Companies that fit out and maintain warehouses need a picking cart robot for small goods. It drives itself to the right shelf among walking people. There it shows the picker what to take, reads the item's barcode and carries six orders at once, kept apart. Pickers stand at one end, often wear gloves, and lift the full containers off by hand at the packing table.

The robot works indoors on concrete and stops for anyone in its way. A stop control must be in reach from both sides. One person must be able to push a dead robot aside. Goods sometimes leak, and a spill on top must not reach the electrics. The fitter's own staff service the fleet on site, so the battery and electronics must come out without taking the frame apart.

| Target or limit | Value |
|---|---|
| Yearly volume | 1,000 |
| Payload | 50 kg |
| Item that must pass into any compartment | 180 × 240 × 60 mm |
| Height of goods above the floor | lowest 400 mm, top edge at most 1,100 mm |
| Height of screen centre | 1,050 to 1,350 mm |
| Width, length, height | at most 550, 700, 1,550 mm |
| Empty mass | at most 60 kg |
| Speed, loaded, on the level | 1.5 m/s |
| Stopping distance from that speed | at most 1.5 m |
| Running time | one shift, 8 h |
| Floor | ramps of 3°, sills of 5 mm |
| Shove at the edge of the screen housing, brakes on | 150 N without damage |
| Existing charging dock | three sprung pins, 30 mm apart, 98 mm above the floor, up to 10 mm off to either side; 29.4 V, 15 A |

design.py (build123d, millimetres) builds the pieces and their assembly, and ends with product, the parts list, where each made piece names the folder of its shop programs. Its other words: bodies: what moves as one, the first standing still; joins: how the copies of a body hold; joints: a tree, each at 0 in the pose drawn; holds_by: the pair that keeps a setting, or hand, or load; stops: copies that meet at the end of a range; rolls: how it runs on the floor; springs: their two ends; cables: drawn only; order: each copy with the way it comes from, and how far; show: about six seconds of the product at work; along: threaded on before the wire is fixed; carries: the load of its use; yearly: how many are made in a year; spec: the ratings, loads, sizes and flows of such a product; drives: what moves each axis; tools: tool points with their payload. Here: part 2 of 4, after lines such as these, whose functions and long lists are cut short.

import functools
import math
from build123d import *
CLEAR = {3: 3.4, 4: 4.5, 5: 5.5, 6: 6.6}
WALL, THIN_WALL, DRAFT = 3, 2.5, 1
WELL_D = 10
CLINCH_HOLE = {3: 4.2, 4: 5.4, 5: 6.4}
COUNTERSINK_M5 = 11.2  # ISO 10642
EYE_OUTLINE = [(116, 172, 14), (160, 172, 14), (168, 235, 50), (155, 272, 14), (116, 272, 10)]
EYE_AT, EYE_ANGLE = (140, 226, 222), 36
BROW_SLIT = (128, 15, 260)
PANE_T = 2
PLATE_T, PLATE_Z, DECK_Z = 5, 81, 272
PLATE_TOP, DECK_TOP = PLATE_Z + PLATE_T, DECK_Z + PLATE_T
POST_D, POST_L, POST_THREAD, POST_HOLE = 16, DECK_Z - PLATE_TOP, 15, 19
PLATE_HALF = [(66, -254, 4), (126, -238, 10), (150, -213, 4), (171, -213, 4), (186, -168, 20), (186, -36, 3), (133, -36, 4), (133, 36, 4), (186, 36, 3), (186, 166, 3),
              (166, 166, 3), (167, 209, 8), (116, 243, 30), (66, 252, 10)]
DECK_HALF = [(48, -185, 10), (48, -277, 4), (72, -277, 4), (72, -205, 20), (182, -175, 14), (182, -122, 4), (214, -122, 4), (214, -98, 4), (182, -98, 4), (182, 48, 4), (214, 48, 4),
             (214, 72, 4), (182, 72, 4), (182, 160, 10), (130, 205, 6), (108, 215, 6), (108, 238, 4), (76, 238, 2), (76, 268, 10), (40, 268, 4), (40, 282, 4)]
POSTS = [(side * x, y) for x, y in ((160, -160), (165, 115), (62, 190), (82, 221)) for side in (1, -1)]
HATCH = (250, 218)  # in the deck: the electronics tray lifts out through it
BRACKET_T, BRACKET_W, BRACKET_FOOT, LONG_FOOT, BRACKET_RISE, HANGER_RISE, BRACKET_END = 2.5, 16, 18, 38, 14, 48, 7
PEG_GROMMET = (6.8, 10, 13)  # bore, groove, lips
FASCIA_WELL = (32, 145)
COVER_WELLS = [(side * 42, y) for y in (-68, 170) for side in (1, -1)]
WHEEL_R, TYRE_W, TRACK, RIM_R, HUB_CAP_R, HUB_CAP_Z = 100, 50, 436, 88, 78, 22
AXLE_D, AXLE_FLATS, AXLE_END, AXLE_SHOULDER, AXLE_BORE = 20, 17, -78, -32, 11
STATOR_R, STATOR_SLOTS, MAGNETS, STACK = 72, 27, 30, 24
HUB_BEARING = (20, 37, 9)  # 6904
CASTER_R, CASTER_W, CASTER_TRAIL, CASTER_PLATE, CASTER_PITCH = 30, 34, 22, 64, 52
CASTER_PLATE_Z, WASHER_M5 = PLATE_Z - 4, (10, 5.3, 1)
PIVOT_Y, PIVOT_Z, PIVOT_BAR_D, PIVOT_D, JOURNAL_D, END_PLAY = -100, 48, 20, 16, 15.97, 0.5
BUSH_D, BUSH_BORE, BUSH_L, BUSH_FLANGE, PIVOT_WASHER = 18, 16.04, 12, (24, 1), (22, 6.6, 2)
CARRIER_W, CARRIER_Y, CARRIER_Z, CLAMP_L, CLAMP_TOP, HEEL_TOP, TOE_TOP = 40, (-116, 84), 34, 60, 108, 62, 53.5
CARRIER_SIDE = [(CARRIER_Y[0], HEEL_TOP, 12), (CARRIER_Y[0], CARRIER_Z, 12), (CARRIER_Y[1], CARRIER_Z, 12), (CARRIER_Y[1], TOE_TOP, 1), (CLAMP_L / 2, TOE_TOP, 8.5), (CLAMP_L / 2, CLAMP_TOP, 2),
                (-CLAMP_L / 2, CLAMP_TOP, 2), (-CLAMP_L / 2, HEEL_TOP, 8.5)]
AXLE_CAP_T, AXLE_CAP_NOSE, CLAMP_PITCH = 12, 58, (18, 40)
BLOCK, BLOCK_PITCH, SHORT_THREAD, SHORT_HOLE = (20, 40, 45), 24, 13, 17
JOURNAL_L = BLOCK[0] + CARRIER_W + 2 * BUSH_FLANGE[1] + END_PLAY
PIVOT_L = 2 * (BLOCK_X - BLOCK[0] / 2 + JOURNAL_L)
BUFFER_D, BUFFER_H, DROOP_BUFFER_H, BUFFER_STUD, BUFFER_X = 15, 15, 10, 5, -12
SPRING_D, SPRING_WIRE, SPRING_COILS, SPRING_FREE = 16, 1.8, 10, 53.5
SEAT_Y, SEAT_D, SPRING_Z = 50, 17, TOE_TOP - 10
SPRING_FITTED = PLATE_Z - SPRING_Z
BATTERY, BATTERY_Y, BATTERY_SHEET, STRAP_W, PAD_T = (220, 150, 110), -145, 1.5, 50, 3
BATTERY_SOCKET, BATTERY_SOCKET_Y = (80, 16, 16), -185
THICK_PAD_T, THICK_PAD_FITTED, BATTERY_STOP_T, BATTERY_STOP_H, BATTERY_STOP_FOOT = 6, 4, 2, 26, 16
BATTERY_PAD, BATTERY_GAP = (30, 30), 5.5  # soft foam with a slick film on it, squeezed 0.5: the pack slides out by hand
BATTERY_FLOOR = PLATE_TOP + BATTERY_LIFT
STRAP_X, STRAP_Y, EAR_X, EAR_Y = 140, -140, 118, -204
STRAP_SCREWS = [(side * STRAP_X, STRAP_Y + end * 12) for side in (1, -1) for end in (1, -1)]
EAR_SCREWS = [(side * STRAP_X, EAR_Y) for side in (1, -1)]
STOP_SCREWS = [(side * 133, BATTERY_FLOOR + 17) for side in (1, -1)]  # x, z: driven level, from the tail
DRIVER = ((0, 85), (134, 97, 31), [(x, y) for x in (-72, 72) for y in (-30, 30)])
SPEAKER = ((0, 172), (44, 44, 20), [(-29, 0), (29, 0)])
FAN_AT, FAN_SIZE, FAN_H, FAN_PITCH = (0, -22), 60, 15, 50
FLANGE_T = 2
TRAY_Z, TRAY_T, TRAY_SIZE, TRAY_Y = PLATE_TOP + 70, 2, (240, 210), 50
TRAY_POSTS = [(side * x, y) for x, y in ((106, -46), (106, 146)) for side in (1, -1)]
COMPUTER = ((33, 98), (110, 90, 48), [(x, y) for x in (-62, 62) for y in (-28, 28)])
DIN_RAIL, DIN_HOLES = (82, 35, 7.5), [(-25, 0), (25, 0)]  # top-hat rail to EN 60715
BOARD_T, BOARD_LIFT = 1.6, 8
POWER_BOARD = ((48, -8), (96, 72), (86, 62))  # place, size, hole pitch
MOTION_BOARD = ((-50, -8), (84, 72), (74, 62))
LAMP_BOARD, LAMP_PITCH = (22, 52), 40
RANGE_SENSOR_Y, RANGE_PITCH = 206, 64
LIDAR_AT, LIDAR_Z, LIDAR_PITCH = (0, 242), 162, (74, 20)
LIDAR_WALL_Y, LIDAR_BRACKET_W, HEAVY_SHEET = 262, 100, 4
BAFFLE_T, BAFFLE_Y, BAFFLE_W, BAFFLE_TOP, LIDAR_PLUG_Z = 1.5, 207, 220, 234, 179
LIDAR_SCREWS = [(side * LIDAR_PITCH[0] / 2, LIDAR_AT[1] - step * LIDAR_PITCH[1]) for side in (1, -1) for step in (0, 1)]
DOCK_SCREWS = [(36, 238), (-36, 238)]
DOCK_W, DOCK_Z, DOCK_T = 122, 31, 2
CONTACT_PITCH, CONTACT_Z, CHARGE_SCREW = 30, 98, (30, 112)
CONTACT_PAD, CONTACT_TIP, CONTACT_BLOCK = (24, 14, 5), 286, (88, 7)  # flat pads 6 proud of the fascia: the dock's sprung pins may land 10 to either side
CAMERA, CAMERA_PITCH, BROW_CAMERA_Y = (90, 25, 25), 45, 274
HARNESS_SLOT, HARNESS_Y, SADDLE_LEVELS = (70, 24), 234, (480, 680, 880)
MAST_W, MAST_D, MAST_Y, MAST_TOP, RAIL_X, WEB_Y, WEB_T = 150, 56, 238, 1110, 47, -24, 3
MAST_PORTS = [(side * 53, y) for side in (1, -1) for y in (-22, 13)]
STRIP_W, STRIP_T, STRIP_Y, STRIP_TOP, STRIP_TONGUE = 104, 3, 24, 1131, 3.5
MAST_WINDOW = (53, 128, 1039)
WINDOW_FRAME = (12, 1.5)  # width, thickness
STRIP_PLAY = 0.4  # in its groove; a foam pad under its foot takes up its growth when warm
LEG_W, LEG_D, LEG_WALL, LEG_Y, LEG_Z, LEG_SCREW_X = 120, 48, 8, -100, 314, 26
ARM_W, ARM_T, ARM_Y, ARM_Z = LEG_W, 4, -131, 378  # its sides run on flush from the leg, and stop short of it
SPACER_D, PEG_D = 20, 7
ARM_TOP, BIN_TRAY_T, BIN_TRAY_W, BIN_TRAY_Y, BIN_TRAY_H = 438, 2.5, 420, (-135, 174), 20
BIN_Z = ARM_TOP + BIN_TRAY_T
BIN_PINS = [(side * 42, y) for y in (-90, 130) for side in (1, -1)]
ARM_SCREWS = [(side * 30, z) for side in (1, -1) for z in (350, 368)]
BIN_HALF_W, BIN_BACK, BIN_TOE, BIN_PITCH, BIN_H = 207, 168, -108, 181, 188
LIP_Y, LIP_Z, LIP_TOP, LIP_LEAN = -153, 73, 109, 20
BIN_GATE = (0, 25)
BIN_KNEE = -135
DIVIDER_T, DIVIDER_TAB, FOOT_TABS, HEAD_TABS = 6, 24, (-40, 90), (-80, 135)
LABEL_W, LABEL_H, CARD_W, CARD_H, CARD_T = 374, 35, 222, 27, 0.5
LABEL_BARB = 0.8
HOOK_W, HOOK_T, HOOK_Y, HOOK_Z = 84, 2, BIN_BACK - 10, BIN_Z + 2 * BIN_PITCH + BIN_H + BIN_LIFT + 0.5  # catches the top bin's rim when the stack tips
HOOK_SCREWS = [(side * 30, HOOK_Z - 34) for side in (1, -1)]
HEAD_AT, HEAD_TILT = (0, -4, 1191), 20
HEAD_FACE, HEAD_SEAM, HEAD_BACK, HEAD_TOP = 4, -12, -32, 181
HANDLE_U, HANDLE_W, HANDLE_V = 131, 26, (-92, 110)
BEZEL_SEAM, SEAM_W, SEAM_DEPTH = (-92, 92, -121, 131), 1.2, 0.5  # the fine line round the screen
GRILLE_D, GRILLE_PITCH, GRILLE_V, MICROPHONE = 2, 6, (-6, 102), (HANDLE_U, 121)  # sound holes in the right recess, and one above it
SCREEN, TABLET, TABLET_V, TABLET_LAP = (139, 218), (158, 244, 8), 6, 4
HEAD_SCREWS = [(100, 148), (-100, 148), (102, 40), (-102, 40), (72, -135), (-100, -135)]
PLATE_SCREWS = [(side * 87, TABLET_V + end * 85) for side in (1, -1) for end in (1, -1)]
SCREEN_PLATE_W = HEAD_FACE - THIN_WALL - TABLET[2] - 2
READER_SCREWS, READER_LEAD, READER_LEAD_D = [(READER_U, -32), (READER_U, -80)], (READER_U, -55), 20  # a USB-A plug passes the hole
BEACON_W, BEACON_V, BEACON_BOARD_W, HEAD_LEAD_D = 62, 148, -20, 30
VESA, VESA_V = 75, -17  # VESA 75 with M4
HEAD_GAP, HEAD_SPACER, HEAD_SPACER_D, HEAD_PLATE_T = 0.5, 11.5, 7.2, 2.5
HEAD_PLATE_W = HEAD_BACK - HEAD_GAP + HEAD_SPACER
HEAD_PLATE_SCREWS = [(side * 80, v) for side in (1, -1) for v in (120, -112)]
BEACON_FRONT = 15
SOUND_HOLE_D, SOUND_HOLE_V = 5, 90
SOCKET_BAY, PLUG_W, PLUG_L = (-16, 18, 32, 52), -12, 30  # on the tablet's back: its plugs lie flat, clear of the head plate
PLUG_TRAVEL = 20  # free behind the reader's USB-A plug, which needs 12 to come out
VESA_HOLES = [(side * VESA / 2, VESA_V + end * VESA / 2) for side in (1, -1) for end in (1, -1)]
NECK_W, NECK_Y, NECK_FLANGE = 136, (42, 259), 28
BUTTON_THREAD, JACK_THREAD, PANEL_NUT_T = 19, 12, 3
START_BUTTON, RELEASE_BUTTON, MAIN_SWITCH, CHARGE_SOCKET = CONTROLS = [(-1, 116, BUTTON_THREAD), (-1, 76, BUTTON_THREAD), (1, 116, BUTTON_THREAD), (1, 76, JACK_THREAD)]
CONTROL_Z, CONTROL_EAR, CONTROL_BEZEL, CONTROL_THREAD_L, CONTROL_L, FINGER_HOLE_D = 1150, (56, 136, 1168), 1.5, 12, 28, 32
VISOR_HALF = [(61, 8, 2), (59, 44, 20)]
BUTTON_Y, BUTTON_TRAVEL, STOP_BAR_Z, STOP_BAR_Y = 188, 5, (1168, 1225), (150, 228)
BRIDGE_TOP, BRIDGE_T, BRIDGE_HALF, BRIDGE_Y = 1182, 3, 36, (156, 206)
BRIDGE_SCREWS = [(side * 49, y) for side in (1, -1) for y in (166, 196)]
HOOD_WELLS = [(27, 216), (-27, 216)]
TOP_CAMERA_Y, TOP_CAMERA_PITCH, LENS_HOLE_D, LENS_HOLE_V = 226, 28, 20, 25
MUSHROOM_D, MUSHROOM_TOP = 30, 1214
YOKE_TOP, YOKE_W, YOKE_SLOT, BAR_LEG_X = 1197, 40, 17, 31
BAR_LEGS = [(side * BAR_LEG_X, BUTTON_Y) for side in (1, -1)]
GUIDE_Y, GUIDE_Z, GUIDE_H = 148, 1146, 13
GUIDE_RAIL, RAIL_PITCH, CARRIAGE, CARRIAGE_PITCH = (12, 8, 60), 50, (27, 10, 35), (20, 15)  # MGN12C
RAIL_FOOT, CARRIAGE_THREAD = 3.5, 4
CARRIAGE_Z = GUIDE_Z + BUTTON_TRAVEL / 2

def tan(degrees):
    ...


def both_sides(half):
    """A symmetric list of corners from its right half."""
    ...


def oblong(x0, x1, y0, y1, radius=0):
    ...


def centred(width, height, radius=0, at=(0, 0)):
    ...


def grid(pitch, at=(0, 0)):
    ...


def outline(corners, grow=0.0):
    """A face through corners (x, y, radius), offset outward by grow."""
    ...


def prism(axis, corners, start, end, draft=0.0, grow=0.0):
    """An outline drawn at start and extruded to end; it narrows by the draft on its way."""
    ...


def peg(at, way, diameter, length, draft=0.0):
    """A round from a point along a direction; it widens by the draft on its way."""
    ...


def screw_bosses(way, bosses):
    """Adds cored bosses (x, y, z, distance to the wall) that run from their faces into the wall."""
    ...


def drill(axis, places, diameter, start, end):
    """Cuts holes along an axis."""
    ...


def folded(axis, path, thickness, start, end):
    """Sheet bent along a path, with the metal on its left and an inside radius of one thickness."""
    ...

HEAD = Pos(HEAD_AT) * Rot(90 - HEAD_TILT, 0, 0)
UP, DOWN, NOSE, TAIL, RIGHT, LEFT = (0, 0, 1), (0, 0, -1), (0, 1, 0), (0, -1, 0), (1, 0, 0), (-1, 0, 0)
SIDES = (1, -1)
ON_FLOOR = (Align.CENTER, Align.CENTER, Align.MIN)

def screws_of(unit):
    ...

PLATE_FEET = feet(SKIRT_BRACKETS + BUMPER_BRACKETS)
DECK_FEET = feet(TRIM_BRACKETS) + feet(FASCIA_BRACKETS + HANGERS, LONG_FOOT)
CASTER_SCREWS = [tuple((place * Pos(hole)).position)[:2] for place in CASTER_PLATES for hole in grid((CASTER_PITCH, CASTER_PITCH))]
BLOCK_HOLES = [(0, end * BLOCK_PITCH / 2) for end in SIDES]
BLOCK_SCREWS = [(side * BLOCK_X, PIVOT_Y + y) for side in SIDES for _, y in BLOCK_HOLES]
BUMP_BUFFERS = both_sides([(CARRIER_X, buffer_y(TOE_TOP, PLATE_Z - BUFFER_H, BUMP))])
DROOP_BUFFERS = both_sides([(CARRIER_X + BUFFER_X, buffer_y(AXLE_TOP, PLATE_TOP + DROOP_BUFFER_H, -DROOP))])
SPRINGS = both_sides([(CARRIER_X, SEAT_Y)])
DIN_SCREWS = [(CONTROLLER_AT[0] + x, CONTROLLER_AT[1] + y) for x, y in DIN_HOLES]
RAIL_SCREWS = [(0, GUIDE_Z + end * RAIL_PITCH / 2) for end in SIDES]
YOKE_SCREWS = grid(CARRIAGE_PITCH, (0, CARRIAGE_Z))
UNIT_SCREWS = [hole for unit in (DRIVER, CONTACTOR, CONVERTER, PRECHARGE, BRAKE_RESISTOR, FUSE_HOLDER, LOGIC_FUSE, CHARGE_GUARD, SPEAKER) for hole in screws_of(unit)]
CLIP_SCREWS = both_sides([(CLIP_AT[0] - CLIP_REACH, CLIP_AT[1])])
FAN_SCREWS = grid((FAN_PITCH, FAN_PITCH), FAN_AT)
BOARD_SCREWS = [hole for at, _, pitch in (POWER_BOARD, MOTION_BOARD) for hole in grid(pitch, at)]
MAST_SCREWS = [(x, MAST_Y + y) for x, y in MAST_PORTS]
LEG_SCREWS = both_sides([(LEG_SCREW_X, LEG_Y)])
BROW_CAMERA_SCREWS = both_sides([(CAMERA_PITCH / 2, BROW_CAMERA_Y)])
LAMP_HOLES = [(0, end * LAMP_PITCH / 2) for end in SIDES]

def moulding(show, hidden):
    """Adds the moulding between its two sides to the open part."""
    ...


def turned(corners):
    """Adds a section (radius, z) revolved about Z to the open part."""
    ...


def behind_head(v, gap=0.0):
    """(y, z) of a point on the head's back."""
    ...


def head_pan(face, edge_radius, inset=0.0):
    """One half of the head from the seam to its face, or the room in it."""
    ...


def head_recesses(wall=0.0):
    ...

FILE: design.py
@functools.cache
def head_front_sides():
    inner = HEAD_FACE - THIN_WALL
    with BuildPart() as seam:
        add(prism("Z", oblong(*BEZEL_SEAM, 12), HEAD_FACE - SEAM_DEPTH, HEAD_FACE + 1, -10, grow=SEAM_W / 2))
        add(prism("Z", oblong(*BEZEL_SEAM, 12), HEAD_FACE - SEAM_DEPTH, HEAD_FACE + 1, 10, grow=-SEAM_W / 2), mode=Mode.SUBTRACT)
    with BuildPart() as show:
        add(head_pan(HEAD_FACE, 8))
        add([*head_recesses(), seam.part], mode=Mode.SUBTRACT)
    with BuildPart() as room:
        add(head_pan(HEAD_FACE, 8, THIN_WALL))
        add(head_recesses(THIN_WALL), mode=Mode.SUBTRACT)
        fences = [centred(1.4, 120, 0, (side * (TABLET[0] / 2 + 1.2), TABLET_V)) for side in SIDES] + [centred(100, 1.4, 0, (0, TABLET_V - TABLET[1] / 2 - 1.2))]
        fences += [centred(1.4, 2, 0, (side * 40, TABLET_V + TABLET[1] / 2 + 1.5)) for side in SIDES]
        add([prism("Z", fence, inner - 6, inner + 1, -0.6) for fence in fences], mode=Mode.SUBTRACT)
    with BuildPart() as hidden:
        add(prism("Z", centred(400, 420), HEAD_SEAM, HEAD_FACE + 20))
        add(room.part, mode=Mode.SUBTRACT)
        add(prism("Z", centred(*TABLET[:2], 8, (0, TABLET_V)), HEAD_FACE + 1, inner - 1, -3, grow=-TABLET_LAP), mode=Mode.SUBTRACT)
        screw_bosses(UP, [(u, v, w, inner - w) for places, w in ((HEAD_SCREWS, HEAD_SEAM), (PLATE_SCREWS, SCREEN_PLATE_W)) for u, v in places])
        add(prism("Z", oblong(-BEACON_W / 2 - 2, BEACON_W / 2 + 2, HEAD_TOP - BEACON_FRONT - 0.5, 200, 1), HEAD_FACE + 1, HEAD_SEAM - 1, -DRAFT), mode=Mode.SUBTRACT)
        drill("Z", READER_SCREWS, CLEAR[3], inner - 1, HEAD_FACE + 1)
        drill("Z", [READER_LEAD], READER_LEAD_D, inner - 1, HEAD_FACE + 1)
        drill("Z", [MICROPHONE, *((HANDLE_U + k * GRILLE_PITCH, v) for k in (-1, 0, 1) for v in range(*GRILLE_V, GRILLE_PITCH))], GRILLE_D, HEAD_SEAM, HEAD_FACE + 1)
    return show.part, hidden.part


def make_head_front():
    with BuildPart() as shell:
        moulding(*head_front_sides())
    return shell.part


@functools.cache
def head_back_sides():
    inner = HEAD_BACK + THIN_WALL
    with BuildPart() as show:
        add(head_pan(HEAD_BACK, 14))
        add([peg((u, v, HEAD_SEAM - THIN_WALL), DOWN, WELL_D - 2, 25, DRAFT) for u, v in HEAD_SCREWS], mode=Mode.SUBTRACT)
    with BuildPart() as room:
        add(head_pan(HEAD_BACK, 14, THIN_WALL))
        add([peg((u, v, HEAD_SEAM), DOWN, WELL_D + 2, 25, DRAFT) for u, v in HEAD_SCREWS], mode=Mode.SUBTRACT)
        ribs = [centred(1.4, 250, 0, (side * 50, -10)) for side in SIDES] + [centred(180, 1.4, 0, (0, VESA_V + side * 48)) for side in SIDES]
        add([prism("Z", rib, inner + 6, inner - 1, -0.6) for rib in ribs], mode=Mode.SUBTRACT)
    with BuildPart() as hidden:
        add(prism("Z", centred(400, 420), HEAD_SEAM, HEAD_BACK - 20))
        add(room.part, mode=Mode.SUBTRACT)
        add(prism("Z", centred(28, 20, 4, (0, BEACON_V)), HEAD_BACK - 1, inner + 1, -3), mode=Mode.SUBTRACT)
        screw_bosses(DOWN, both_sides([(LAMP_PITCH / 2, BEACON_V, BEACON_BOARD_W, BEACON_BOARD_W - inner)]))
        screw_bosses(DOWN, [(u, v, HEAD_PLATE_W, HEAD_PLATE_W - inner) for u, v in HEAD_PLATE_SCREWS])
        drill("Z", HEAD_SCREWS, CLEAR[4], HEAD_SEAM + 1, HEAD_SEAM - 4)
        drill("Z", VESA_HOLES, 9, HEAD_BACK - 1, inner + 1)
        drill("Z", [(0, VESA_V)], HEAD_LEAD_D, HEAD_BACK - 1, inner + 1)
        drill("Z", [(0, SOUND_HOLE_V)], SOUND_HOLE_D, HEAD_BACK - 1, inner + 1)
    return show.part, hidden.part


def make_head_back():
    with BuildPart() as shell:
        moulding(*head_back_sides())
    return shell.part


@functools.cache
def beacon_lens_sides():
    saddle = [(BEACON_V - 22, HEAD_BACK - 0.5), (HEAD_TOP + 0.4, HEAD_BACK + 0.1, 12), (HEAD_TOP + 0.4, HEAD_FACE + 0.1, 7), (BEACON_V - 22, HEAD_FACE + 0.7)]
    with BuildPart() as show:
        add(prism("X", saddle, -50, 50, grow=WALL))
        add(prism("Z", both_sides([(BEACON_W / 2 + 3.4, BEACON_V - 30), (BEACON_W / 2 - 0.8, HEAD_TOP + 10)]), -50, 20), mode=Mode.INTERSECT)
    with BuildPart() as hidden:
        add(prism("X", [(BEACON_V - 18, -50), (200, -50), (200, 20), (HEAD_TOP - BEACON_FRONT, 20), (HEAD_TOP - BEACON_FRONT, HEAD_SEAM), (BEACON_V - 18, HEAD_SEAM)], -45, 45))
        add(prism("X", saddle, -50, 50), mode=Mode.SUBTRACT)
    return show.part, hidden.part


def make_beacon_lens():
    with BuildPart() as lens:
        moulding(*beacon_lens_sides())
    return lens.part


# ---------------------------------------------------------------- Frame and suspension

def vent_slots(at, radius):
    """Slots that fill a circle."""
    return [prism("Z", centred(2 * round(math.sqrt(radius ** 2 - y ** 2)), 6, 2.5, (at[0], at[1] + y)), PLATE_Z, PLATE_TOP) for y in range(-22, 23, 11) if abs(y) < radius - 4]


def make_bottom_plate():
    with BuildPart() as plate:
        with BuildSketch(Plane.XY.offset(PLATE_Z)):
            add(outline(both_sides(PLATE_HALF)))
            with Locations((0, BATTERY_Y)):
                RectangleRounded(80, 90, 20, mode=Mode.SUBTRACT)
            with Locations(DRIVER[0]):
                RectangleRounded(96, 64, 20, mode=Mode.SUBTRACT)
        extrude(amount=PLATE_T)
        add(vent_slots(FAN_AT, 28) + vent_slots(SPEAKER[0], 19), mode=Mode.SUBTRACT)
        drill("Z", POSTS + BLOCK_SCREWS, CLEAR[6], PLATE_Z, PLATE_TOP)
        drill("Z", SPRINGS, 6, PLATE_Z, PLATE_TOP)
        drill("Z", CASTER_SCREWS, 5, PLATE_Z, PLATE_TOP)
        drill("Z", DOCK_SCREWS, CLEAR[4], PLATE_Z, PLATE_TOP)
        drill("Z", STRAP_SCREWS + EAR_SCREWS + BUMP_BUFFERS + DROOP_BUFFERS + CLIP_SCREWS + UNIT_SCREWS + FAN_SCREWS + TRAY_POSTS + PLATE_FEET, 4, PLATE_Z, PLATE_TOP)
    return plate.part


def make_deck():
    with BuildPart() as deck:
        with BuildSketch(Plane.XY.offset(DECK_Z)):
            add(outline(both_sides(DECK_HALF)))
            with Locations((0, TRAY_Y)):
                RectangleRounded(*HATCH, 10, mode=Mode.SUBTRACT)
            with Locations((0, HARNESS_Y)):
                SlotOverall(*HARNESS_SLOT, mode=Mode.SUBTRACT)
        extrude(amount=PLATE_T)
        drill("Z", POSTS + MAST_SCREWS, CLEAR[6], DECK_Z, DECK_TOP)
        drill("Z", LEG_SCREWS, 5, DECK_Z, DECK_TOP)
        drill("Z", COVER_WELLS + DECK_FEET, 4, DECK_Z, DECK_TOP)
        drill("Z", BROW_CAMERA_SCREWS, CLEAR[3], DECK_Z, DECK_TOP)
    return deck.part


def tapped_ends(length):
    """Cuts an M6 thread with its deeper core hole into each end of a turned piece."""
    for z, way in ((0, 1), (length, -1)):
        section = [(0, 0), (3.4, 0), (3, 0.4), (3, POST_THREAD), (2.5, POST_THREAD), (2.5, POST_HOLE), (0, POST_HOLE + 1.5)]
        revolve(Plane.XZ * outline([(r, z + way * depth) for r, depth in section]), Axis.Z, mode=Mode.SUBTRACT)


def make_post():
    with BuildPart() as post:
        Cylinder(POST_D / 2, POST_L, align=ON_FLOOR)
        chamfer(post.edges().filter_by(GeomType.CIRCLE), 0.5)
        tapped_ends(POST_L)
    return post.part


JOURNAL = [(JOURNAL_D / 2 - 0.5, 0), (JOURNAL_D / 2, 1), (JOURNAL_D / 2, JOURNAL_L), (PIVOT_BAR_D / 2 - 0.3, JOURNAL_L), (PIVOT_BAR_D / 2, JOURNAL_L + 0.3)]


def make_pivot_axle():
    with BuildPart() as axle:  # one axle for both carriers keeps the drive wheels parallel
        turned([(0, 0), *JOURNAL, *((r, PIVOT_L - z) for r, z in reversed(JOURNAL)), (0, PIVOT_L)])
        tapped_ends(PIVOT_L)
    return axle.part


def tap_down(places, top, thread_depth=SHORT_THREAD, hole_depth=SHORT_HOLE):
    """Cuts blind M6 threads with their deeper core holes."""
    drill("Z", places, 6, top, top - thread_depth)
    drill("Z", places, 5, top, top - hole_depth)


def mouths(part, diameter):
    return [e for e in part.edges().filter_by(GeomType.CIRCLE) if abs(2 * e.radius - diameter) < 0.01]


def make_pivot_block():
    with BuildPart() as block:
        with BuildSketch(Plane.XY.offset(PLATE_Z)):
            Rectangle(*BLOCK[:2])
        extrude(amount=-BLOCK[2])
        drill("X", [(0, PIVOT_Z)], PIVOT_D, -BLOCK[0] / 2, BLOCK[0] / 2)
        chamfer(mouths(block, PIVOT_D), 0.5)
        tap_down(BLOCK_HOLES, PLATE_Z)
        drill("Y", [(0, PIVOT_Z)], 6, -BLOCK[1] / 2, 0)
    return block.part


AXLE_SLOT = AXLE_D + 0.1


def make_wheel_carrier():
    with BuildPart() as carrier:
        with BuildSketch(Plane.YZ):
            add(outline(CARRIER_SIDE))
            with Locations((PIVOT_Y, PIVOT_Z)):
                Circle(BUSH_D / 2, mode=Mode.SUBTRACT)
        extrude(amount=CARRIER_W / 2, both=True)
        chamfer(mouths(carrier, BUSH_D), 0.5)
        with BuildSketch(Plane.XY.offset(WHEEL_R - AXLE_FLATS / 2)):  # takes the hub motor's axle between its flats
            Rectangle(CARRIER_W, AXLE_SLOT)
        extrude(amount=AXLE_FLATS, mode=Mode.SUBTRACT)
        tap_down(grid(CLAMP_PITCH), CLAMP_TOP, POST_THREAD, POST_HOLE)
        drill("Z", [(0, SEAT_Y)], SEAT_D, SPRING_Z, TOE_TOP)
    return carrier.part


def make_axle_cap():
    with BuildPart() as cap:
        with BuildSketch():
            add(outline(oblong(1 - CARRIER_W / 2, CARRIER_W / 2 - 1, -CLAMP_L / 2, AXLE_CAP_NOSE, 3)))
            with Locations(*grid(CLAMP_PITCH)):
                Circle(CLEAR[6] / 2, mode=Mode.SUBTRACT)
        extrude(amount=AXLE_CAP_T)
    return cap.part


def ring(outside, bore, length, start=0.0):
    with BuildPart() as part:
        with BuildSketch(Plane.XY.offset(start)):
            Circle(outside / 2)
            Circle(bore / 2, mode=Mode.SUBTRACT)
        extrude(amount=length)
    return part.part


def make_spring():
    return ring(SPRING_D, SPRING_D - 2 * SPRING_WIRE, SPRING_FITTED)  # the room that its coils take


def angle_bracket(foot, holes):
    """holes: (rise, diameter) in the upright."""
    with BuildPart() as bracket:
        add(folded("X", [(0, holes[-1][0] + max(BRACKET_END, holes[-1][1])), (0, 0), (foot + BRACKET_END, 0)], BRACKET_T, -BRACKET_W / 2, BRACKET_W / 2))
        for rise, diameter in holes:
            drill("Y", [(0, rise)], diameter, 0, BRACKET_T)
        drill("Z", [(0, foot)], CLEAR[5], 0, BRACKET_T)
    return bracket.part


def make_cover_bracket():
    return angle_bracket(BRACKET_FOOT, [(BRACKET_RISE, CLEAR[4])])


def make_fascia_bracket():
    return angle_bracket(LONG_FOOT, [(BRACKET_RISE, CLEAR[4])])


def make_cover_hanger():
    return angle_bracket(LONG_FOOT, [(BRACKET_RISE, CLEAR[4]), (HANGER_RISE, PEG_GROMMET[1])])


BATTERY_Z = BATTERY_FLOOR + BATTERY_SHEET
BATTERY_TOP, BATTERY_TAIL = BATTERY_Z + BATTERY[2], BATTERY_Y - BATTERY[1] / 2
STRAP_END = STRAP_X + 8


def make_battery_tray():
    floor, tail, nose = BATTERY_FLOOR, BATTERY_TAIL, BATTERY_Y + BATTERY[1] / 2 + BATTERY_SHEET + 0.5
    with BuildPart() as tray:
        add(folded("X", [(tail + 6, floor), (nose, floor), (nose, floor + 30)], BATTERY_SHEET, -BATTERY[0] / 2, BATTERY[0] / 2))
        add(prism("Z", centred(2 * STRAP_END, STRAP_W, 4, (0, STRAP_Y)), floor, BATTERY_Z))
        add(prism("Z", oblong(-STRAP_END, STRAP_END, tail + 6, EAR_Y + 12, 4), floor, BATTERY_Z))
        add([folded("X", [(tail, floor + BATTERY_STOP_H), (tail, floor), (EAR_Y, floor)], BATTERY_SHEET, side * EAR_X, side * STRAP_END) for side in SIDES])  # ears for the stop
        drill("Z", STRAP_SCREWS + EAR_SCREWS, CLEAR[5], floor, BATTERY_Z)
        drill("Y", STOP_SCREWS, CLINCH_HOLE[4], tail, tail + BATTERY_SHEET)
    return tray.part


def make_battery_strap():
    leg, top = BATTERY[0] / 2 + BATTERY_GAP, BATTERY_TOP + BATTERY_GAP
    with BuildPart() as strap:
        add(folded("Y", both_sides([(-STRAP_END, BATTERY_Z), (-leg, BATTERY_Z), (-leg, top)]), BATTERY_SHEET, STRAP_Y - STRAP_W / 2, STRAP_Y + STRAP_W / 2))
        drill("Z", STRAP_SCREWS, CLEAR[5], BATTERY_Z, BATTERY_Z + BATTERY_SHEET)
    return strap.part


def make_battery_stop():
    floor, face, half = BATTERY_FLOOR, BATTERY_TAIL, STOP_SCREWS[0][0] + 9
    with BuildPart() as stop:
        add(folded("X", [(face - BATTERY_STOP_FOOT, floor), (face, floor), (face, floor + BATTERY_STOP_H)], BATTERY_STOP_T, -half, half))
        fillet(stop.edges().filter_by(Axis.Z).group_by(Axis.Y)[0], 4)
        drill("Y", STOP_SCREWS, CLEAR[5], face - BATTERY_STOP_T, face)
    return stop.part


def flat_piece(corners, thickness, windows=(), grow=0.0):
    with BuildPart() as piece:
        with BuildSketch():
            add(outline(corners, grow))
            for window in windows:
                add(outline(window), mode=Mode.SUBTRACT)
        extrude(amount=thickness)
    return piece.part


def make_battery_pad():
    return flat_piece(centred(*BATTERY_PAD, 3), THICK_PAD_T)


def make_electronics_tray():
    half, top = TRAY_SIZE[0] / 2, TRAY_Z + TRAY_T
    with BuildPart() as tray:
        add(folded("Y", both_sides([(half, top - 13), (half, top)]), TRAY_T, TRAY_Y - TRAY_SIZE[1] / 2, TRAY_Y + TRAY_SIZE[1] / 2))
        add([prism("Z", centred(50, 40, 8, board[0]), TRAY_Z, top) for board in (POWER_BOARD, MOTION_BOARD)], mode=Mode.SUBTRACT)
        drill("Z", TRAY_POSTS, CLEAR[5], TRAY_Z, top)
        drill("Z", BOARD_SCREWS, CLINCH_HOLE[3], TRAY_Z, top)
        drill("Z", screws_of(COMPUTER) + DIN_SCREWS, CLINCH_HOLE[4], TRAY_Z, top)
    return tray.part


def make_lidar_bracket():
    wall, top = LIDAR_WALL_Y, LIDAR_Z - BAFFLE_T
    with BuildPart() as bracket:
        add(folded("X", [(DOCK_SCREWS[0][1] - 8, PLATE_TOP), (wall, PLATE_TOP), (wall, top), (LIDAR_AT[1] - 28, top)], HEAVY_SHEET, -LIDAR_BRACKET_W / 2, LIDAR_BRACKET_W / 2))
        drill("Z", DOCK_SCREWS, 4, PLATE_TOP, PLATE_TOP + HEAVY_SHEET)
        drill("Z", LIDAR_SCREWS, 4, top - HEAVY_SHEET, top)
        drill("Y", both_sides([FASCIA_WELL]), 4, wall - HEAVY_SHEET, wall)
        drill("Y", both_sides([CHARGE_SCREW]), CLEAR[4], wall - HEAVY_SHEET, wall)
        drill("Y", [(0, CHARGE_SCREW[1])], 14, wall - HEAVY_SHEET, wall)
    return bracket.part


def make_slot_baffle():
    half, low = LIDAR_BRACKET_W / 2, LIDAR_Z - BAFFLE_T
    with BuildPart() as baffle:  # closes the slot behind the scanner against fingers and stray light
        add(folded("X", [(BAFFLE_Y, BAFFLE_TOP), (BAFFLE_Y, low), (LIDAR_AT[1] + 9, low)], BAFFLE_T, -half, half))
        add(prism("Y", oblong(-BAFFLE_W / 2, BAFFLE_W / 2, LIDAR_Z + 8, BAFFLE_TOP, 5), BAFFLE_Y, BAFFLE_Y + BAFFLE_T))
        drill("Z", LIDAR_SCREWS, CLEAR[5], low, LIDAR_Z)
        drill("Y", [(0, LIDAR_PLUG_Z)], 20, BAFFLE_Y, BAFFLE_Y + BAFFLE_T)
    return baffle.part


def make_dock_plate():
    with BuildPart() as plate:
        add(folded("X", [(LIDAR_WALL_Y, DOCK_Z), (LIDAR_WALL_Y, PLATE_Z), (DOCK_SCREWS[0][1] - 10, PLATE_Z)], DOCK_T, -DOCK_W / 2, DOCK_W / 2))
        fillet(plate.edges().filter_by(Axis.Y).group_by(Axis.Z)[0], 5)
        drill("Z", DOCK_SCREWS, CLEAR[5], PLATE_Z - DOCK_T, PLATE_Z)
    return plate.part


# ---------------------------------------------------------------- Mast, pedestal and neck

def mast_section():
    """Two hollow rails on a web, with a groove for the strip and four screw ports."""
    side, front, lip, groove = MAST_W / 2, MAST_D / 2, STRIP_W / 2, STRIP_T / 2 + STRIP_PLAY
    port, floor = MAST_PORTS[0][0] + 5.5, lip + STRIP_TONGUE + 0.5
    half = [(RAIL_X, WEB_Y, 0.5), (RAIL_X, -front, 1), (side, -front, 6), (side, front, 10), (lip, front, 0.5), (lip, STRIP_Y + groove, 0.5), (floor, STRIP_Y + groove, 0.5),
            (floor, STRIP_Y - groove, 0.5), (RAIL_X, STRIP_Y - groove, 1), (RAIL_X, WEB_Y + WEB_T, 2)]
    void = [(port, THIN_WALL - front, 1), (side - THIN_WALL, THIN_WALL - front, 3.5), (side - THIN_WALL, front - THIN_WALL, 7.5), (port, front - THIN_WALL, 1),
            (port, MAST_PORTS[1][1] - 5.5, 5), (RAIL_X + THIN_WALL, MAST_PORTS[1][1] - 5.5, 1), (RAIL_X + THIN_WALL, MAST_PORTS[0][1] + 5.5, 1), (port, MAST_PORTS[0][1] + 5.5, 5)]
    with BuildSketch() as section:
        add(outline(both_sides(half)))
        add([outline([(s * x, y, r) for x, y, r in void]) for s in SIDES], mode=Mode.SUBTRACT)
        with Locations(*MAST_PORTS):
            Circle(2.5, mode=Mode.SUBTRACT)
    return section.sketch


MAST_L = MAST_TOP - DECK_TOP
MAST_CAMERA_SCREWS = [(0, MAST_WINDOW[2] + end * CAMERA_PITCH / 2) for end in SIDES]


def make_mast():
    with BuildPart() as mast:
        extrude(mast_section(), amount=MAST_L)
        drill("Z", MAST_PORTS, 6, 0, POST_HOLE)
        drill("Z", MAST_PORTS, 6, MAST_L - POST_HOLE, MAST_L)
        drill("Y", [(x, z - DECK_TOP) for x, z in ARM_SCREWS + HOOK_SCREWS], CLINCH_HOLE[5], WEB_Y, WEB_Y + WEB_T)
        drill("Y", [(x, z - DECK_TOP) for x, z in MAST_CAMERA_SCREWS], CLEAR[3], WEB_Y, WEB_Y + WEB_T)
    return mast.part


def make_mast_strip():
    tongue, shoulder = STRIP_W / 2 + STRIP_TONGUE, MAST_L - 0.5
    half = [(tongue, THICK_PAD_FITTED, 2), (tongue, shoulder), (STRIP_W / 2 - 0.5, shoulder), (STRIP_W / 2 - 0.5, STRIP_TOP - DECK_TOP, 14)]
    return flat_piece(both_sides(half), STRIP_T, [centred(*MAST_WINDOW[:2], 3, (0, MAST_WINDOW[2] - DECK_TOP))])


def make_strip_pad():
    return flat_piece(centred(2 * RAIL_X - 6, 10, 3), THICK_PAD_T)

def make_mast_window():
    return flat_piece(centred(*MAST_WINDOW[:2], 3), PANE_T, grow=6)


def make_window_frame():
    return flat_piece(centred(*MAST_WINDOW[:2], 1), WINDOW_FRAME[1], [centred(*MAST_WINDOW[:2], 3)], grow=WINDOW_FRAME[0])


def make_brow_window():
    return flat_piece(centred(BROW_SLIT[0] + 6, BROW_SLIT[1] + 10, 10), PANE_T)


def make_eye_window():
    stretch = 1 / math.cos(math.radians(EYE_ANGLE))
    return flat_piece([((x - EYE_AT[0]) * stretch, z - EYE_AT[2], r * stretch) for x, z, r in EYE_OUTLINE], PANE_T, grow=-2.4)


def make_visor_window():
    return flat_piece(both_sides(VISOR_HALF), PANE_T)


LEG_H = ARM_TOP - ARM_T - LEG_Z
LEG_ACCESS_D, LEG_R = 12, 12


def make_pedestal_leg():
    with BuildPart() as leg:
        with BuildSketch(Plane.XZ), Locations((0, LEG_H / 2)):
            RectangleRounded(LEG_W, LEG_H, LEG_R)
            RectangleRounded(LEG_W - 2 * LEG_WALL, LEG_H - 2 * LEG_WALL, LEG_R - LEG_WALL, mode=Mode.SUBTRACT)
        extrude(amount=LEG_D / 2, both=True)
        drill("Z", both_sides([(LEG_SCREW_X, 0)]), CLEAR[5], 0, LEG_WALL)
        add([peg((side * LEG_SCREW_X, 0, LEG_WALL), DOWN, COUNTERSINK_M5, 4, -45) for side in SIDES], mode=Mode.SUBTRACT)
        drill("Z", both_sides([(LEG_SCREW_X, 0)]), LEG_ACCESS_D, LEG_H - LEG_WALL, LEG_H)
        drill("Z", [(x, y - LEG_Y) for x, y in BIN_PINS[:2]], 5, LEG_H - LEG_WALL, LEG_H)
    return leg.part


def make_leg_spacer():
    with BuildPart() as spacer:
        add(ring(SPACER_D, CLEAR[6], LEG_Z - DECK_TOP))
        chamfer(spacer.edges().filter_by(GeomType.CIRCLE).group_by(SortBy.RADIUS)[-1], 0.5)
    return spacer.part


def make_pedestal_arm():
    t, web = ARM_T, MAST_Y + WEB_Y
    flat = ARM_W / 2 - 2 * t - 2
    with BuildPart() as arm:
        add(folded("Y", both_sides([(ARM_W / 2, ARM_Z), (ARM_W / 2, ARM_TOP)]), t, LEG_Y + LEG_D / 2 + 2, web - 2 * t - 2))
        add(folded("X", [(0, ARM_TOP), (ARM_Y, ARM_TOP), (ARM_Y, ARM_Z)], t, -flat, flat))
        add(prism("Y", oblong(-ARM_W / 2, ARM_W / 2, ARM_Z, ARM_TOP - 3 * t), ARM_Y, ARM_Y + t))
        add(folded("X", [(web, ARM_SCREWS[0][1] - 10), (web, ARM_TOP), (0, ARM_TOP)], t, 3 - RAIL_X, RAIL_X - 3))
        drill("Z", BIN_PINS[:2], CLEAR[6], ARM_TOP - t, ARM_TOP)
        drill("Z", BIN_PINS[2:], CLINCH_HOLE[5], ARM_TOP - t, ARM_TOP)
        drill("Y", ARM_SCREWS, CLEAR[6], web - t, web)
        add(prism("Z", centred(64, 160, 20, BIN_GATE), ARM_TOP - t, ARM_TOP), mode=Mode.SUBTRACT)
    return arm.part


def make_bin_tray():
    t, half, (tail, nose), low = BIN_TRAY_T, BIN_TRAY_W / 2, BIN_TRAY_Y, BIN_Z - BIN_TRAY_H
    with BuildPart() as tray:
        add(folded("Y", both_sides([(half, low), (half, BIN_Z)]), t, tail + 2.5 * t, nose - 2.5 * t))
        add(folded("X", [(nose - t, BIN_Z + BIN_TRAY_H), (nose - t, BIN_Z), (tail, BIN_Z), (tail, low)], t, 2.5 * t - half, half - 2.5 * t))
        fillet([e for e in tray.edges() if abs(e.length - t) < 0.01 and abs(abs(e.center().Z - BIN_Z) - BIN_TRAY_H) < 0.01], 5)
        drill("Z", [BIN_GATE], 12, ARM_TOP, BIN_Z)
        drill("Z", BIN_PINS, CLEAR[6], ARM_TOP, BIN_Z)
    return tray.part


def make_bin_hook():
    web = MAST_Y + WEB_Y
    with BuildPart() as hook:  # its slots let it be set to the height of the stack
        add(folded("X", [(HOOK_Y, HOOK_Z), (web - HOOK_T, HOOK_Z), (web - HOOK_T, HOOK_SCREWS[0][1] - 10)], HOOK_T, -HOOK_W / 2, HOOK_W / 2))
        fillet(hook.edges().filter_by(Axis.Z).group_by(Axis.Y)[0], 8)
        add([prism("Y", centred(CLEAR[5], 9, 2.5, at), web - HOOK_T, web) for at in HOOK_SCREWS], mode=Mode.SUBTRACT)
    return hook.part


def make_divider():
    def tabs(places, root, tip, way):
        return [corner for y in places for corner in ((y - way * DIVIDER_TAB / 2, root), (y - way * DIVIDER_TAB / 2, tip, 1), (y + way * DIVIDER_TAB / 2, tip, 1), (y + way * DIVIDER_TAB / 2, root))]

    back, top = BIN_BACK - WALL - 1, BIN_PITCH - 0.5
    return flat_piece([(BIN_TOE + 4, WALL, 4), *tabs(FOOT_TABS, WALL, 0.3, 1), (back, WALL, 4), (back + 3, top), *tabs(HEAD_TABS[::-1], top, BIN_PITCH + WALL - 0.5, -1),
                       (BIN_TOE - 3, top, 4), (BIN_KNEE + 4, LIP_TOP + 10, 10), (BIN_KNEE + 4.5, LIP_Z, 10)], DIVIDER_T)


def label_section():
    """A strip with two lips for the card; it hooks under the bin's label face and snaps over its top edge."""
    low, high = (LABEL_H - CARD_H) / 2 - 0.2, (LABEL_H + CARD_H) / 2 + 0.2
    edge, jaw = (LIP_TOP - LIP_Z) / math.cos(math.radians(LIP_LEAN)), WALL + 0.05
    barb = [(0, edge + 0.3), (LABEL_BARB, edge + 0.3 + LABEL_BARB * tan(LIP_LEAN)), (0, edge + 2), (-1, edge + 2)]
    return outline([*barb, (-1, LABEL_H), (-2.7, LABEL_H, 1), (-2.7, high - 1.5), (-1.7, high - 1.5), (-1.7, high), (-1, high), (-1, low), (-1.7, low), (-1.7, low + 1.5), (-2.7, low + 1.5),
                    (-2.7, -1.2, 1), (jaw + 1, -1.2, 1), (jaw + 1, 9), (jaw + 0.4, 9), (jaw, 7.5), (jaw, 0), (0, 0)])


def make_label_holder():
    with BuildPart() as holder:
        extrude(Plane.YZ * label_section(), amount=LABEL_W / 2, both=True)
    return holder.part


def make_label_card():
    return flat_piece(centred(CARD_W, CARD_H, 1), CARD_T)


def make_neck_bracket():
    t, tip = HEAVY_SHEET, behind_head(VESA_V + VESA / 2 + 9, HEAD_GAP)
    heel = (tip[0] - (tip[1] - MAST_TOP) * tan(HEAD_TILT), MAST_TOP)
    with BuildPart() as bracket:
        add(folded("Y", both_sides([(-NECK_W / 2, MAST_TOP + NECK_FLANGE), (-NECK_W / 2, MAST_TOP)]), t, *NECK_Y))
        add([prism("X", oblong(*CONTROL_EAR[:2], MAST_TOP + 3 * t, CONTROL_EAR[2], 8), side * NECK_W / 2, side * (NECK_W / 2 - t)) for side in SIDES])
        for side, y, size in CONTROLS:
            drill("X", [(y, CONTROL_Z)], size + 0.3, side * NECK_W / 2, side * (NECK_W / 2 - t))
        add(folded("X", [tip, heel, (BUTTON_Y, MAST_TOP)], t, -VESA / 2 - 18, VESA / 2 + 18))
        add(prism("Z", oblong(-36, 36, NECK_Y[1] - 2.5, NECK_Y[1] + 5, 2), MAST_TOP, MAST_TOP + t), mode=Mode.SUBTRACT)  # the strip's window slides past here
        with BuildSketch(Plane.XY.offset(MAST_TOP)):
            with Locations((0, HARNESS_Y)):
                SlotOverall(*HARNESS_SLOT)
        extrude(amount=t, mode=Mode.SUBTRACT)
        drill("Z", MAST_SCREWS, CLEAR[6], MAST_TOP, MAST_TOP + t)
        drill("Z", BRIDGE_SCREWS, 4, MAST_TOP, MAST_TOP + t)
        add([HEAD * peg((u, v, HEAD_BACK + 1), DOWN, 4, t + 2) for u, v in VESA_HOLES], mode=Mode.SUBTRACT)
        add(HEAD * peg((0, VESA_V, HEAD_BACK + 1), DOWN, HEAD_LEAD_D + 6, t + 2), mode=Mode.SUBTRACT)
    return bracket.part


NECK_FLOOR = MAST_TOP + HEAVY_SHEET
TOP_CAMERA_SCREWS = both_sides([(TOP_CAMERA_PITCH / 2, TOP_CAMERA_Y)])


def make_stop_bridge():
    under, end = BRIDGE_TOP - BRIDGE_T, BRIDGE_SCREWS[0][0] + 8
    with BuildPart() as bridge:
        add(folded("Y", both_sides([(-end, NECK_FLOOR), (BRIDGE_T - BRIDGE_HALF, NECK_FLOOR), (BRIDGE_T - BRIDGE_HALF, under)]), BRIDGE_T, *BRIDGE_Y))
        add([prism("Z", oblong(-half, half, start, TOP_CAMERA_Y + 8, 3), under, BRIDGE_TOP) for half, start in ((22, BUTTON_Y), (BRIDGE_HALF, BRIDGE_Y[1] + 3))])
        add(folded("X", [(BUTTON_Y, BRIDGE_TOP), (GUIDE_Y, BRIDGE_TOP), (GUIDE_Y, NECK_FLOOR + 1.5)], BRIDGE_T, -YOKE_W / 2, YOKE_W / 2))
        drill("Y", RAIL_SCREWS, 3, GUIDE_Y, GUIDE_Y + BRIDGE_T)
        drill("Z", [(0, BUTTON_Y)], 22.3, under, BRIDGE_TOP)  # panel hole to IEC 60947-5-1
        drill("Z", HOOD_WELLS, CLINCH_HOLE[4], under, BRIDGE_TOP)
        drill("Z", TOP_CAMERA_SCREWS, CLEAR[3], under, BRIDGE_TOP)
        drill("Z", BRIDGE_SCREWS, CLEAR[5], NECK_FLOOR, NECK_FLOOR + BRIDGE_T)
    return bridge.part


def make_stop_yoke():
    face, under, wing = GUIDE_Y - GUIDE_H, YOKE_TOP - BRIDGE_T, BAR_LEG_X + 8
    with BuildPart() as yoke:  # its fork lies under the mushroom: lifting the bar resets the button
        add(folded("X", [(face, CARRIAGE_Z - 15), (face, under), (BUTTON_Y, under)], BRIDGE_T, -YOKE_W / 2, YOKE_W / 2))
        add(prism("Z", both_sides([(YOKE_W / 2, face + 12), (wing, BUTTON_Y - 14, 5), (wing, BUTTON_Y + 10, 5)]), under, YOKE_TOP))
        add(prism("Z", oblong(-YOKE_SLOT / 2, YOKE_SLOT / 2, BUTTON_Y - YOKE_SLOT / 2, BUTTON_Y + 30, 8), under, YOKE_TOP), mode=Mode.SUBTRACT)
        drill("Z", BAR_LEGS, 4, under, YOKE_TOP)
        drill("Y", YOKE_SCREWS, CLEAR[3], face - BRIDGE_T, face)
    return yoke.part


TABLET_PLUG_WINDOW = centred(2 * (SOCKET_BAY[1] + PLUG_L + PLUG_TRAVEL), 104, 8, (0, TABLET_V))


def make_screen_plate():
    with BuildPart() as plate:
        add(flat_piece(centred(190, 188, 8, (0, TABLET_V)), TRAY_T, [TABLET_PLUG_WINDOW]))
        drill("Z", PLATE_SCREWS, CLEAR[4], 0, TRAY_T)
    return plate.part


def make_head_plate():
    (u, top), (_, low) = HEAD_PLATE_SCREWS[:2]
    with BuildPart() as plate:
        add(flat_piece(oblong(-u, u, low, top, 1), HEAD_PLATE_T, grow=8))
        drill("Z", HEAD_PLATE_SCREWS, CLEAR[4], 0, HEAD_PLATE_T)
        drill("Z", VESA_HOLES, HEAD_SPACER_D, 0, HEAD_PLATE_T)
        drill("Z", [(0, VESA_V)], HEAD_LEAD_D + 6, 0, HEAD_PLATE_T)
    return plate.part


def make_screen_pad():
    return flat_piece(centred(154, 170, 8, (0, TABLET_V)), PAD_T, [TABLET_PLUG_WINDOW])


def bare_board(size, holes, hole_d):
    with BuildPart() as board:
        with BuildSketch():
            RectangleRounded(*size, 3)
            with Locations(*holes):
                Circle(hole_d / 2, mode=Mode.SUBTRACT)
        extrude(amount=BOARD_T)
    return board.part


def make_power_board():
    return bare_board(POWER_BOARD[1], grid(POWER_BOARD[2]), CLEAR[3])


def make_motion_board():
    return bare_board(MOTION_BOARD[1], grid(MOTION_BOARD[2]), CLEAR[3])


def make_lamp_board():
    return bare_board(LAMP_BOARD, LAMP_HOLES, CLEAR[4])


# ---------------------------------------------------------------- Bought units
# Hub servo motor

HUB_BEARING_Z = (-24, 6)
MAGNET_R = STATOR_R + 4


def make_hub_stator():
    with BuildPart() as stator:
        turned([(AXLE_BORE / 2, AXLE_END), (AXLE_D / 2 - 1, AXLE_END), (AXLE_D / 2, AXLE_END + 1), (AXLE_D / 2, -1.5), (48, -1.5), (48, -STACK / 2), (STATOR_R, -STACK / 2),
                (STATOR_R, STACK / 2), (48, STACK / 2), (48, 1.5), (AXLE_D / 2, 1.5), (AXLE_D / 2, 15), (0, 15), (0, AXLE_END + 3), (AXLE_BORE / 2, AXLE_END + 3)])
        with PolarLocations(STATOR_R - 8, STATOR_SLOTS):
            Box(18, 6, STACK, mode=Mode.SUBTRACT)
        add([prism("Z", centred(4, AXLE_D, 0, (side * (AXLE_FLATS / 2 + 2), 0)), AXLE_END, AXLE_SHOULDER) for side in SIDES], mode=Mode.SUBTRACT)
    return stator.part


def make_hub_winding():
    with BuildPart() as winding:
        with PolarLocations(STATOR_R - 10, STATOR_SLOTS):
            Box(12, 6, STACK)
        add([ring(2 * STATOR_R - 6, 2 * STATOR_R - 34, 4, z) for z in (STACK / 2, -STACK / 2 - 4)])
    return winding.part


def make_hub_rotor():
    seat = HUB_BEARING[1] / 2
    with BuildPart() as rotor:
        turned([(MAGNET_R, -24), (RIM_R, -24), (RIM_R, TYRE_W / 2, 1), (HUB_CAP_R + 0.5, TYRE_W / 2 + 2, 1), (HUB_CAP_R + 0.5, HUB_CAP_Z), (2.5, HUB_CAP_Z), (2.5, 16), (seat - 2, 16),
                (seat - 2, 15), (seat, 15), (seat, HUB_BEARING_Z[1]), (seat + 5, HUB_BEARING_Z[1]), (seat + 5, 18, 2), (MAGNET_R, 18, 1)])
        with PolarLocations(MAGNET_R - 1.5, MAGNETS):
            Box(4, 13, STACK)
    return rotor.part


def make_hub_cover():
    seat = HUB_BEARING[1] / 2
    with BuildPart() as cover:
        turned([(15, -29), (30, -29), (RIM_R - 2, -26.5), (RIM_R - 2, -24), (seat + 5, -24), (seat + 5, -15), (seat, -15), (seat, -24), (15, -24)])
    return cover.part


def make_tyre():
    with BuildPart() as tyre:
        turned([(RIM_R, -TYRE_W / 2), (WHEEL_R, -TYRE_W / 2, 9), (WHEEL_R, TYRE_W / 2, 9), (RIM_R, TYRE_W / 2)])
    return tyre.part


def make_caster_plate():
    with BuildPart() as plate:
        add(prism("Z", centred(CASTER_PLATE, CASTER_PLATE, 6), CASTER_PLATE_Z, PLATE_Z))
        turned([(0, 64), (8, 64), (8, 65.95), (5, 65.95), (5, 73), (22, 73, 2), (22, CASTER_PLATE_Z), (0, CASTER_PLATE_Z)])
        drill("Z", grid((CASTER_PITCH, CASTER_PITCH)), CLEAR[5], CASTER_PLATE_Z, PLATE_Z)
    return plate.part


def make_caster_fork():
    inner = CASTER_W / 2 + 0.3
    cheek = [(14, 69), (-18, 69), (-CASTER_TRAIL - 11, CASTER_R - 9, 8), (-CASTER_TRAIL + 6, CASTER_R - 9, 8)]
    with BuildPart() as fork:
        add(ring(46, 10.1, 6.95, 66))
        add([prism("X", cheek, side * inner, side * (inner + 2.5)) for side in SIDES])
        add(peg((-inner - 2, -CASTER_TRAIL, CASTER_R), RIGHT, 8, 2 * inner + 4))
        add([peg((side * (inner + 2), -CASTER_TRAIL, CASTER_R), (side, 0, 0), 12, 1.6) for side in SIDES])
    return fork.part


def make_caster_wheel():
    half = CASTER_W / 2
    with BuildPart() as wheel:
        turned([(4.05, -half), (9, -half), (10, 4 - half), (20, 4 - half), (21, -half), (CASTER_R, -half, 7), (CASTER_R, half, 7), (21, half), (20, half - 4), (10, half - 4), (9, half), (4.05, half)])
    return wheel.part


def make_pivot_bush():
    outside, flange = BUSH_D / 2 + 0.025, BUSH_FLANGE[0] / 2
    with BuildPart() as bush:
        turned([(BUSH_BORE / 2, BUSH_FLANGE[1] - BUSH_L), (outside, BUSH_FLANGE[1] - BUSH_L), (outside, 0), (flange, 0), (flange, BUSH_FLANGE[1]), (BUSH_BORE / 2, BUSH_FLANGE[1])])
    return bush.part


def make_buffer(height=BUFFER_H):
    with BuildPart() as buffer:
        turned([(0, -height), (BUFFER_D / 2, -height), (BUFFER_D / 2, 0), (2, 0), (2, BUFFER_STUD), (0, BUFFER_STUD)])
    return buffer.part


def make_din_rail():
    length, width, height = DIN_RAIL
    with BuildPart() as rail:
        add(folded("X", both_sides([(-width / 2, height - 1), (-13.5, height - 1), (-13.5, 0)]), 1, -length / 2, length / 2))
        drill("Z", DIN_HOLES, CLEAR[4], 0, 1)
    return rail.part


def rail_unit(width, length, height):
    """A case whose foot snaps over the DIN rail."""
    edge, top = DIN_RAIL[1] / 2, DIN_RAIL[2]
    foot = [(edge + 0.05, top), (edge + 0.05, top - 1.05), (edge - 0.6, top - 1.05), (edge + 0.5, 2), (length / 2, 2, 1)]
    with BuildPart() as case:
        add(prism("X", both_sides([*foot, (length / 2, 2 + height, 5)]), -width / 2, width / 2))
    return case.part


def cased_unit(unit, fins=0, studs=(), block=None):
    """A case on a screw flange, with cooling fins, stud terminals or a terminal block on top."""
    _, (width, depth, height), holes = unit
    with BuildPart() as case:
        add(prism("Z", centred(max(width, 2 * holes[-1][0] + 10), max(depth, 2 * holes[-1][1] + 10), 3), 0, FLANGE_T))
        add(prism("Z", centred(width, depth, 3), 0, height))
        drill("Z", holes, CLEAR[4], 0, FLANGE_T)
        if fins:
            with Locations((0, 12, height)), GridLocations(8, 0, fins, 1):
                Box(5, depth - 12, height / 2, mode=Mode.SUBTRACT)
        for x, y in studs:
            add(peg((x, y, height), UP, 6, 9))
        if block:
            add(prism("Z", block, height, height + 10))
    return case.part


def make_battery():
    with BuildPart() as battery:
        Box(*BATTERY, align=ON_FLOOR)
        fillet(battery.edges(), 4)
        add(prism("Z", centred(*BATTERY_SOCKET[:2], 2, (0, BATTERY_SOCKET_Y - BATTERY_Y)), BATTERY[2], BATTERY[2] + BATTERY_SOCKET[2]))  # keyed socket
        add(Pos(0, -BATTERY[1] / 2, BATTERY[2] - 26) * flat_piece(oblong(-48, 48, -26, 8, 6), 14, [oblong(-45, 45, -23, 5, 3)]))  # pull loop
    return battery.part


def panel_unit(size, face):
    """A round unit with a flat bezel and a thread for its panel nut; face is its section inside the bezel."""
    r = size / 2
    with BuildPart() as body:
        turned([(0, -CONTROL_L), (r - 1, -CONTROL_L), (r - 1, -CONTROL_THREAD_L), (r, -CONTROL_THREAD_L), (r, 0), (r + CONTROL_BEZEL, 0), (r + CONTROL_BEZEL, CONTROL_BEZEL, 0.8), *face])
    return body.part


def make_push_button():
    top = CONTROL_BEZEL
    return panel_unit(BUTTON_THREAD, [(8, top), (8, 0), (7, 0), (7, top), (0, top)])  # its plunger is drawn as part of it


def make_charge_socket():
    return panel_unit(JACK_THREAD, [(2.9, CONTROL_BEZEL), (2.9, -9), (1.25, -9), (1.25, 0), (0, 0)])  # for a 5.5 x 2.5 barrel plug


def make_fan():
    with BuildPart() as fan:
        add(prism("Z", centred(FAN_SIZE, FAN_SIZE, 4), 0, FAN_H))
        drill("Z", [(0, 0)], FAN_SIZE - 3, 0, FAN_H)
        Cylinder(12, FAN_H, align=ON_FLOOR)
        with Locations((0, 0, FAN_H / 2)), PolarLocations(20, 7):
            Box(18, 1, 12, rotation=(40, 0, 0))
        drill("Z", grid((FAN_PITCH, FAN_PITCH)), CLEAR[4], 0, FAN_H)
    return fan.part


def make_lidar():
    with BuildPart() as lidar:
        add(prism("Z", oblong(-43, 43, -28, 8, 4), 0, FLANGE_T))
        add(prism("Z", centred(60, 60, 8), 0, 30))
        turned([(0, 30), (28, 30), (25, 66, 4), (0, 66)])
        drill("Z", [(x, y - LIDAR_AT[1]) for x, y in LIDAR_SCREWS], CLEAR[4], 0, FLANGE_T)
    return lidar.part


CAMERA_THREAD = 9


def make_depth_camera():
    holes = both_sides([(CAMERA_PITCH / 2, 0)])
    with BuildPart() as camera:
        add(prism("Y", centred(CAMERA[0], CAMERA[2], 9), -CAMERA[1] / 2, CAMERA[1] / 2))
        drill("Y", [(x, 0) for x in (-32, -18, 8, 32)], 9, CAMERA[1] / 2 - 1, CAMERA[1] / 2)
        drill("Y", holes, 3, -CAMERA[1] / 2, CAMERA_THREAD - CAMERA[1] / 2)
        drill("Z", holes, 3, CAMERA[2] / 2, CAMERA[2] / 2 - CAMERA_THREAD)
    return camera.part


def make_top_camera():
    with BuildPart() as camera:
        add(prism("Z", centred(40, 20, 3), -18, 0))
        add(peg((0, 10, -10), NOSE, 13, 10))
        drill("Z", both_sides([(TOP_CAMERA_PITCH / 2, 0)]), 3, 0, -CAMERA_THREAD)
    return camera.part


def make_range_sensor():
    with BuildPart() as sensor:
        add(prism("Y", centred(16, RANGE_PITCH + 12, 4), -FLANGE_T, 0))
        add(prism("Y", centred(14, 44, 3), -6, 8))
        drill("Y", [(0, end * RANGE_PITCH / 2) for end in SIDES], CLEAR[4], -FLANGE_T, 0)
    return sensor.part


def make_charge_contacts():
    width, depth = CONTACT_BLOCK
    with BuildPart() as block:
        add(prism("Y", oblong(-width / 2, width / 2, CONTACT_Z - CONTACT_PAD[1] / 2 - 1, CHARGE_SCREW[1] + 8, 3), 0, depth))
        add([prism("Y", centred(*CONTACT_PAD, (k * CONTACT_PITCH, CONTACT_Z)), depth, CONTACT_TIP - LIDAR_WALL_Y) for k in (-1, 0, 1)])
        chamfer(block.edges().group_by(Axis.Y)[-1], 0.5)
        drill("Y", both_sides([CHARGE_SCREW]), 4, 0, depth)
    return block.part


def make_stop_switch():
    with BuildPart() as switch:
        turned([(0, -36), (10, -36), (10, -14), (11, -14), (11, 0), (14, 0), (14, 6, 1), (7.05, 6), (7.05, -18), (8.55, -18), (8.55, -21 - BUTTON_TRAVEL), (0, -21 - BUTTON_TRAVEL)])
    return switch.part


def make_stop_plunger():
    under, top = YOKE_TOP + 0.3 - BRIDGE_TOP, MUSHROOM_TOP - BRIDGE_TOP
    with BuildPart() as plunger:
        turned([(0, -21), (8.5, -21), (8.5, -18), (7, -18), (7, under), (MUSHROOM_D / 2, under), (MUSHROOM_D / 2, top, 4), (0, top)])
    return plunger.part


def rail_section(play=0.0):
    """The ball guide's rail seen from above, with a groove in each side."""
    half, top = GUIDE_RAIL[0] / 2 + play, GUIDE_Y - GUIDE_RAIL[1]
    return both_sides([(half, GUIDE_Y), (half, top + 3.5), (half - 1, top + 2.5), (half, top + 1.5), (half, top - play)])


def make_stop_rail():
    top = GUIDE_Y - GUIDE_RAIL[1]
    with BuildPart() as rail:
        add(prism("Z", rail_section(), GUIDE_Z - GUIDE_RAIL[2] / 2, GUIDE_Z + GUIDE_RAIL[2] / 2))
        drill("Y", RAIL_SCREWS, 3.5, top, GUIDE_Y)
        drill("Y", RAIL_SCREWS, 6, top, GUIDE_Y - RAIL_FOOT)
    return rail.part


def make_stop_carriage():
    face, low, high = GUIDE_Y - GUIDE_H, CARRIAGE_Z - CARRIAGE[2] / 2, CARRIAGE_Z + CARRIAGE[2] / 2
    with BuildPart() as carriage:
        add(prism("Z", oblong(-CARRIAGE[0] / 2, CARRIAGE[0] / 2, face, face + CARRIAGE[1]), low, high))
        add(prism("Z", rail_section(0.05), low, high), mode=Mode.SUBTRACT)
        drill("Y", YOKE_SCREWS, 3, face, face + CARRIAGE_THREAD)
    return carriage.part
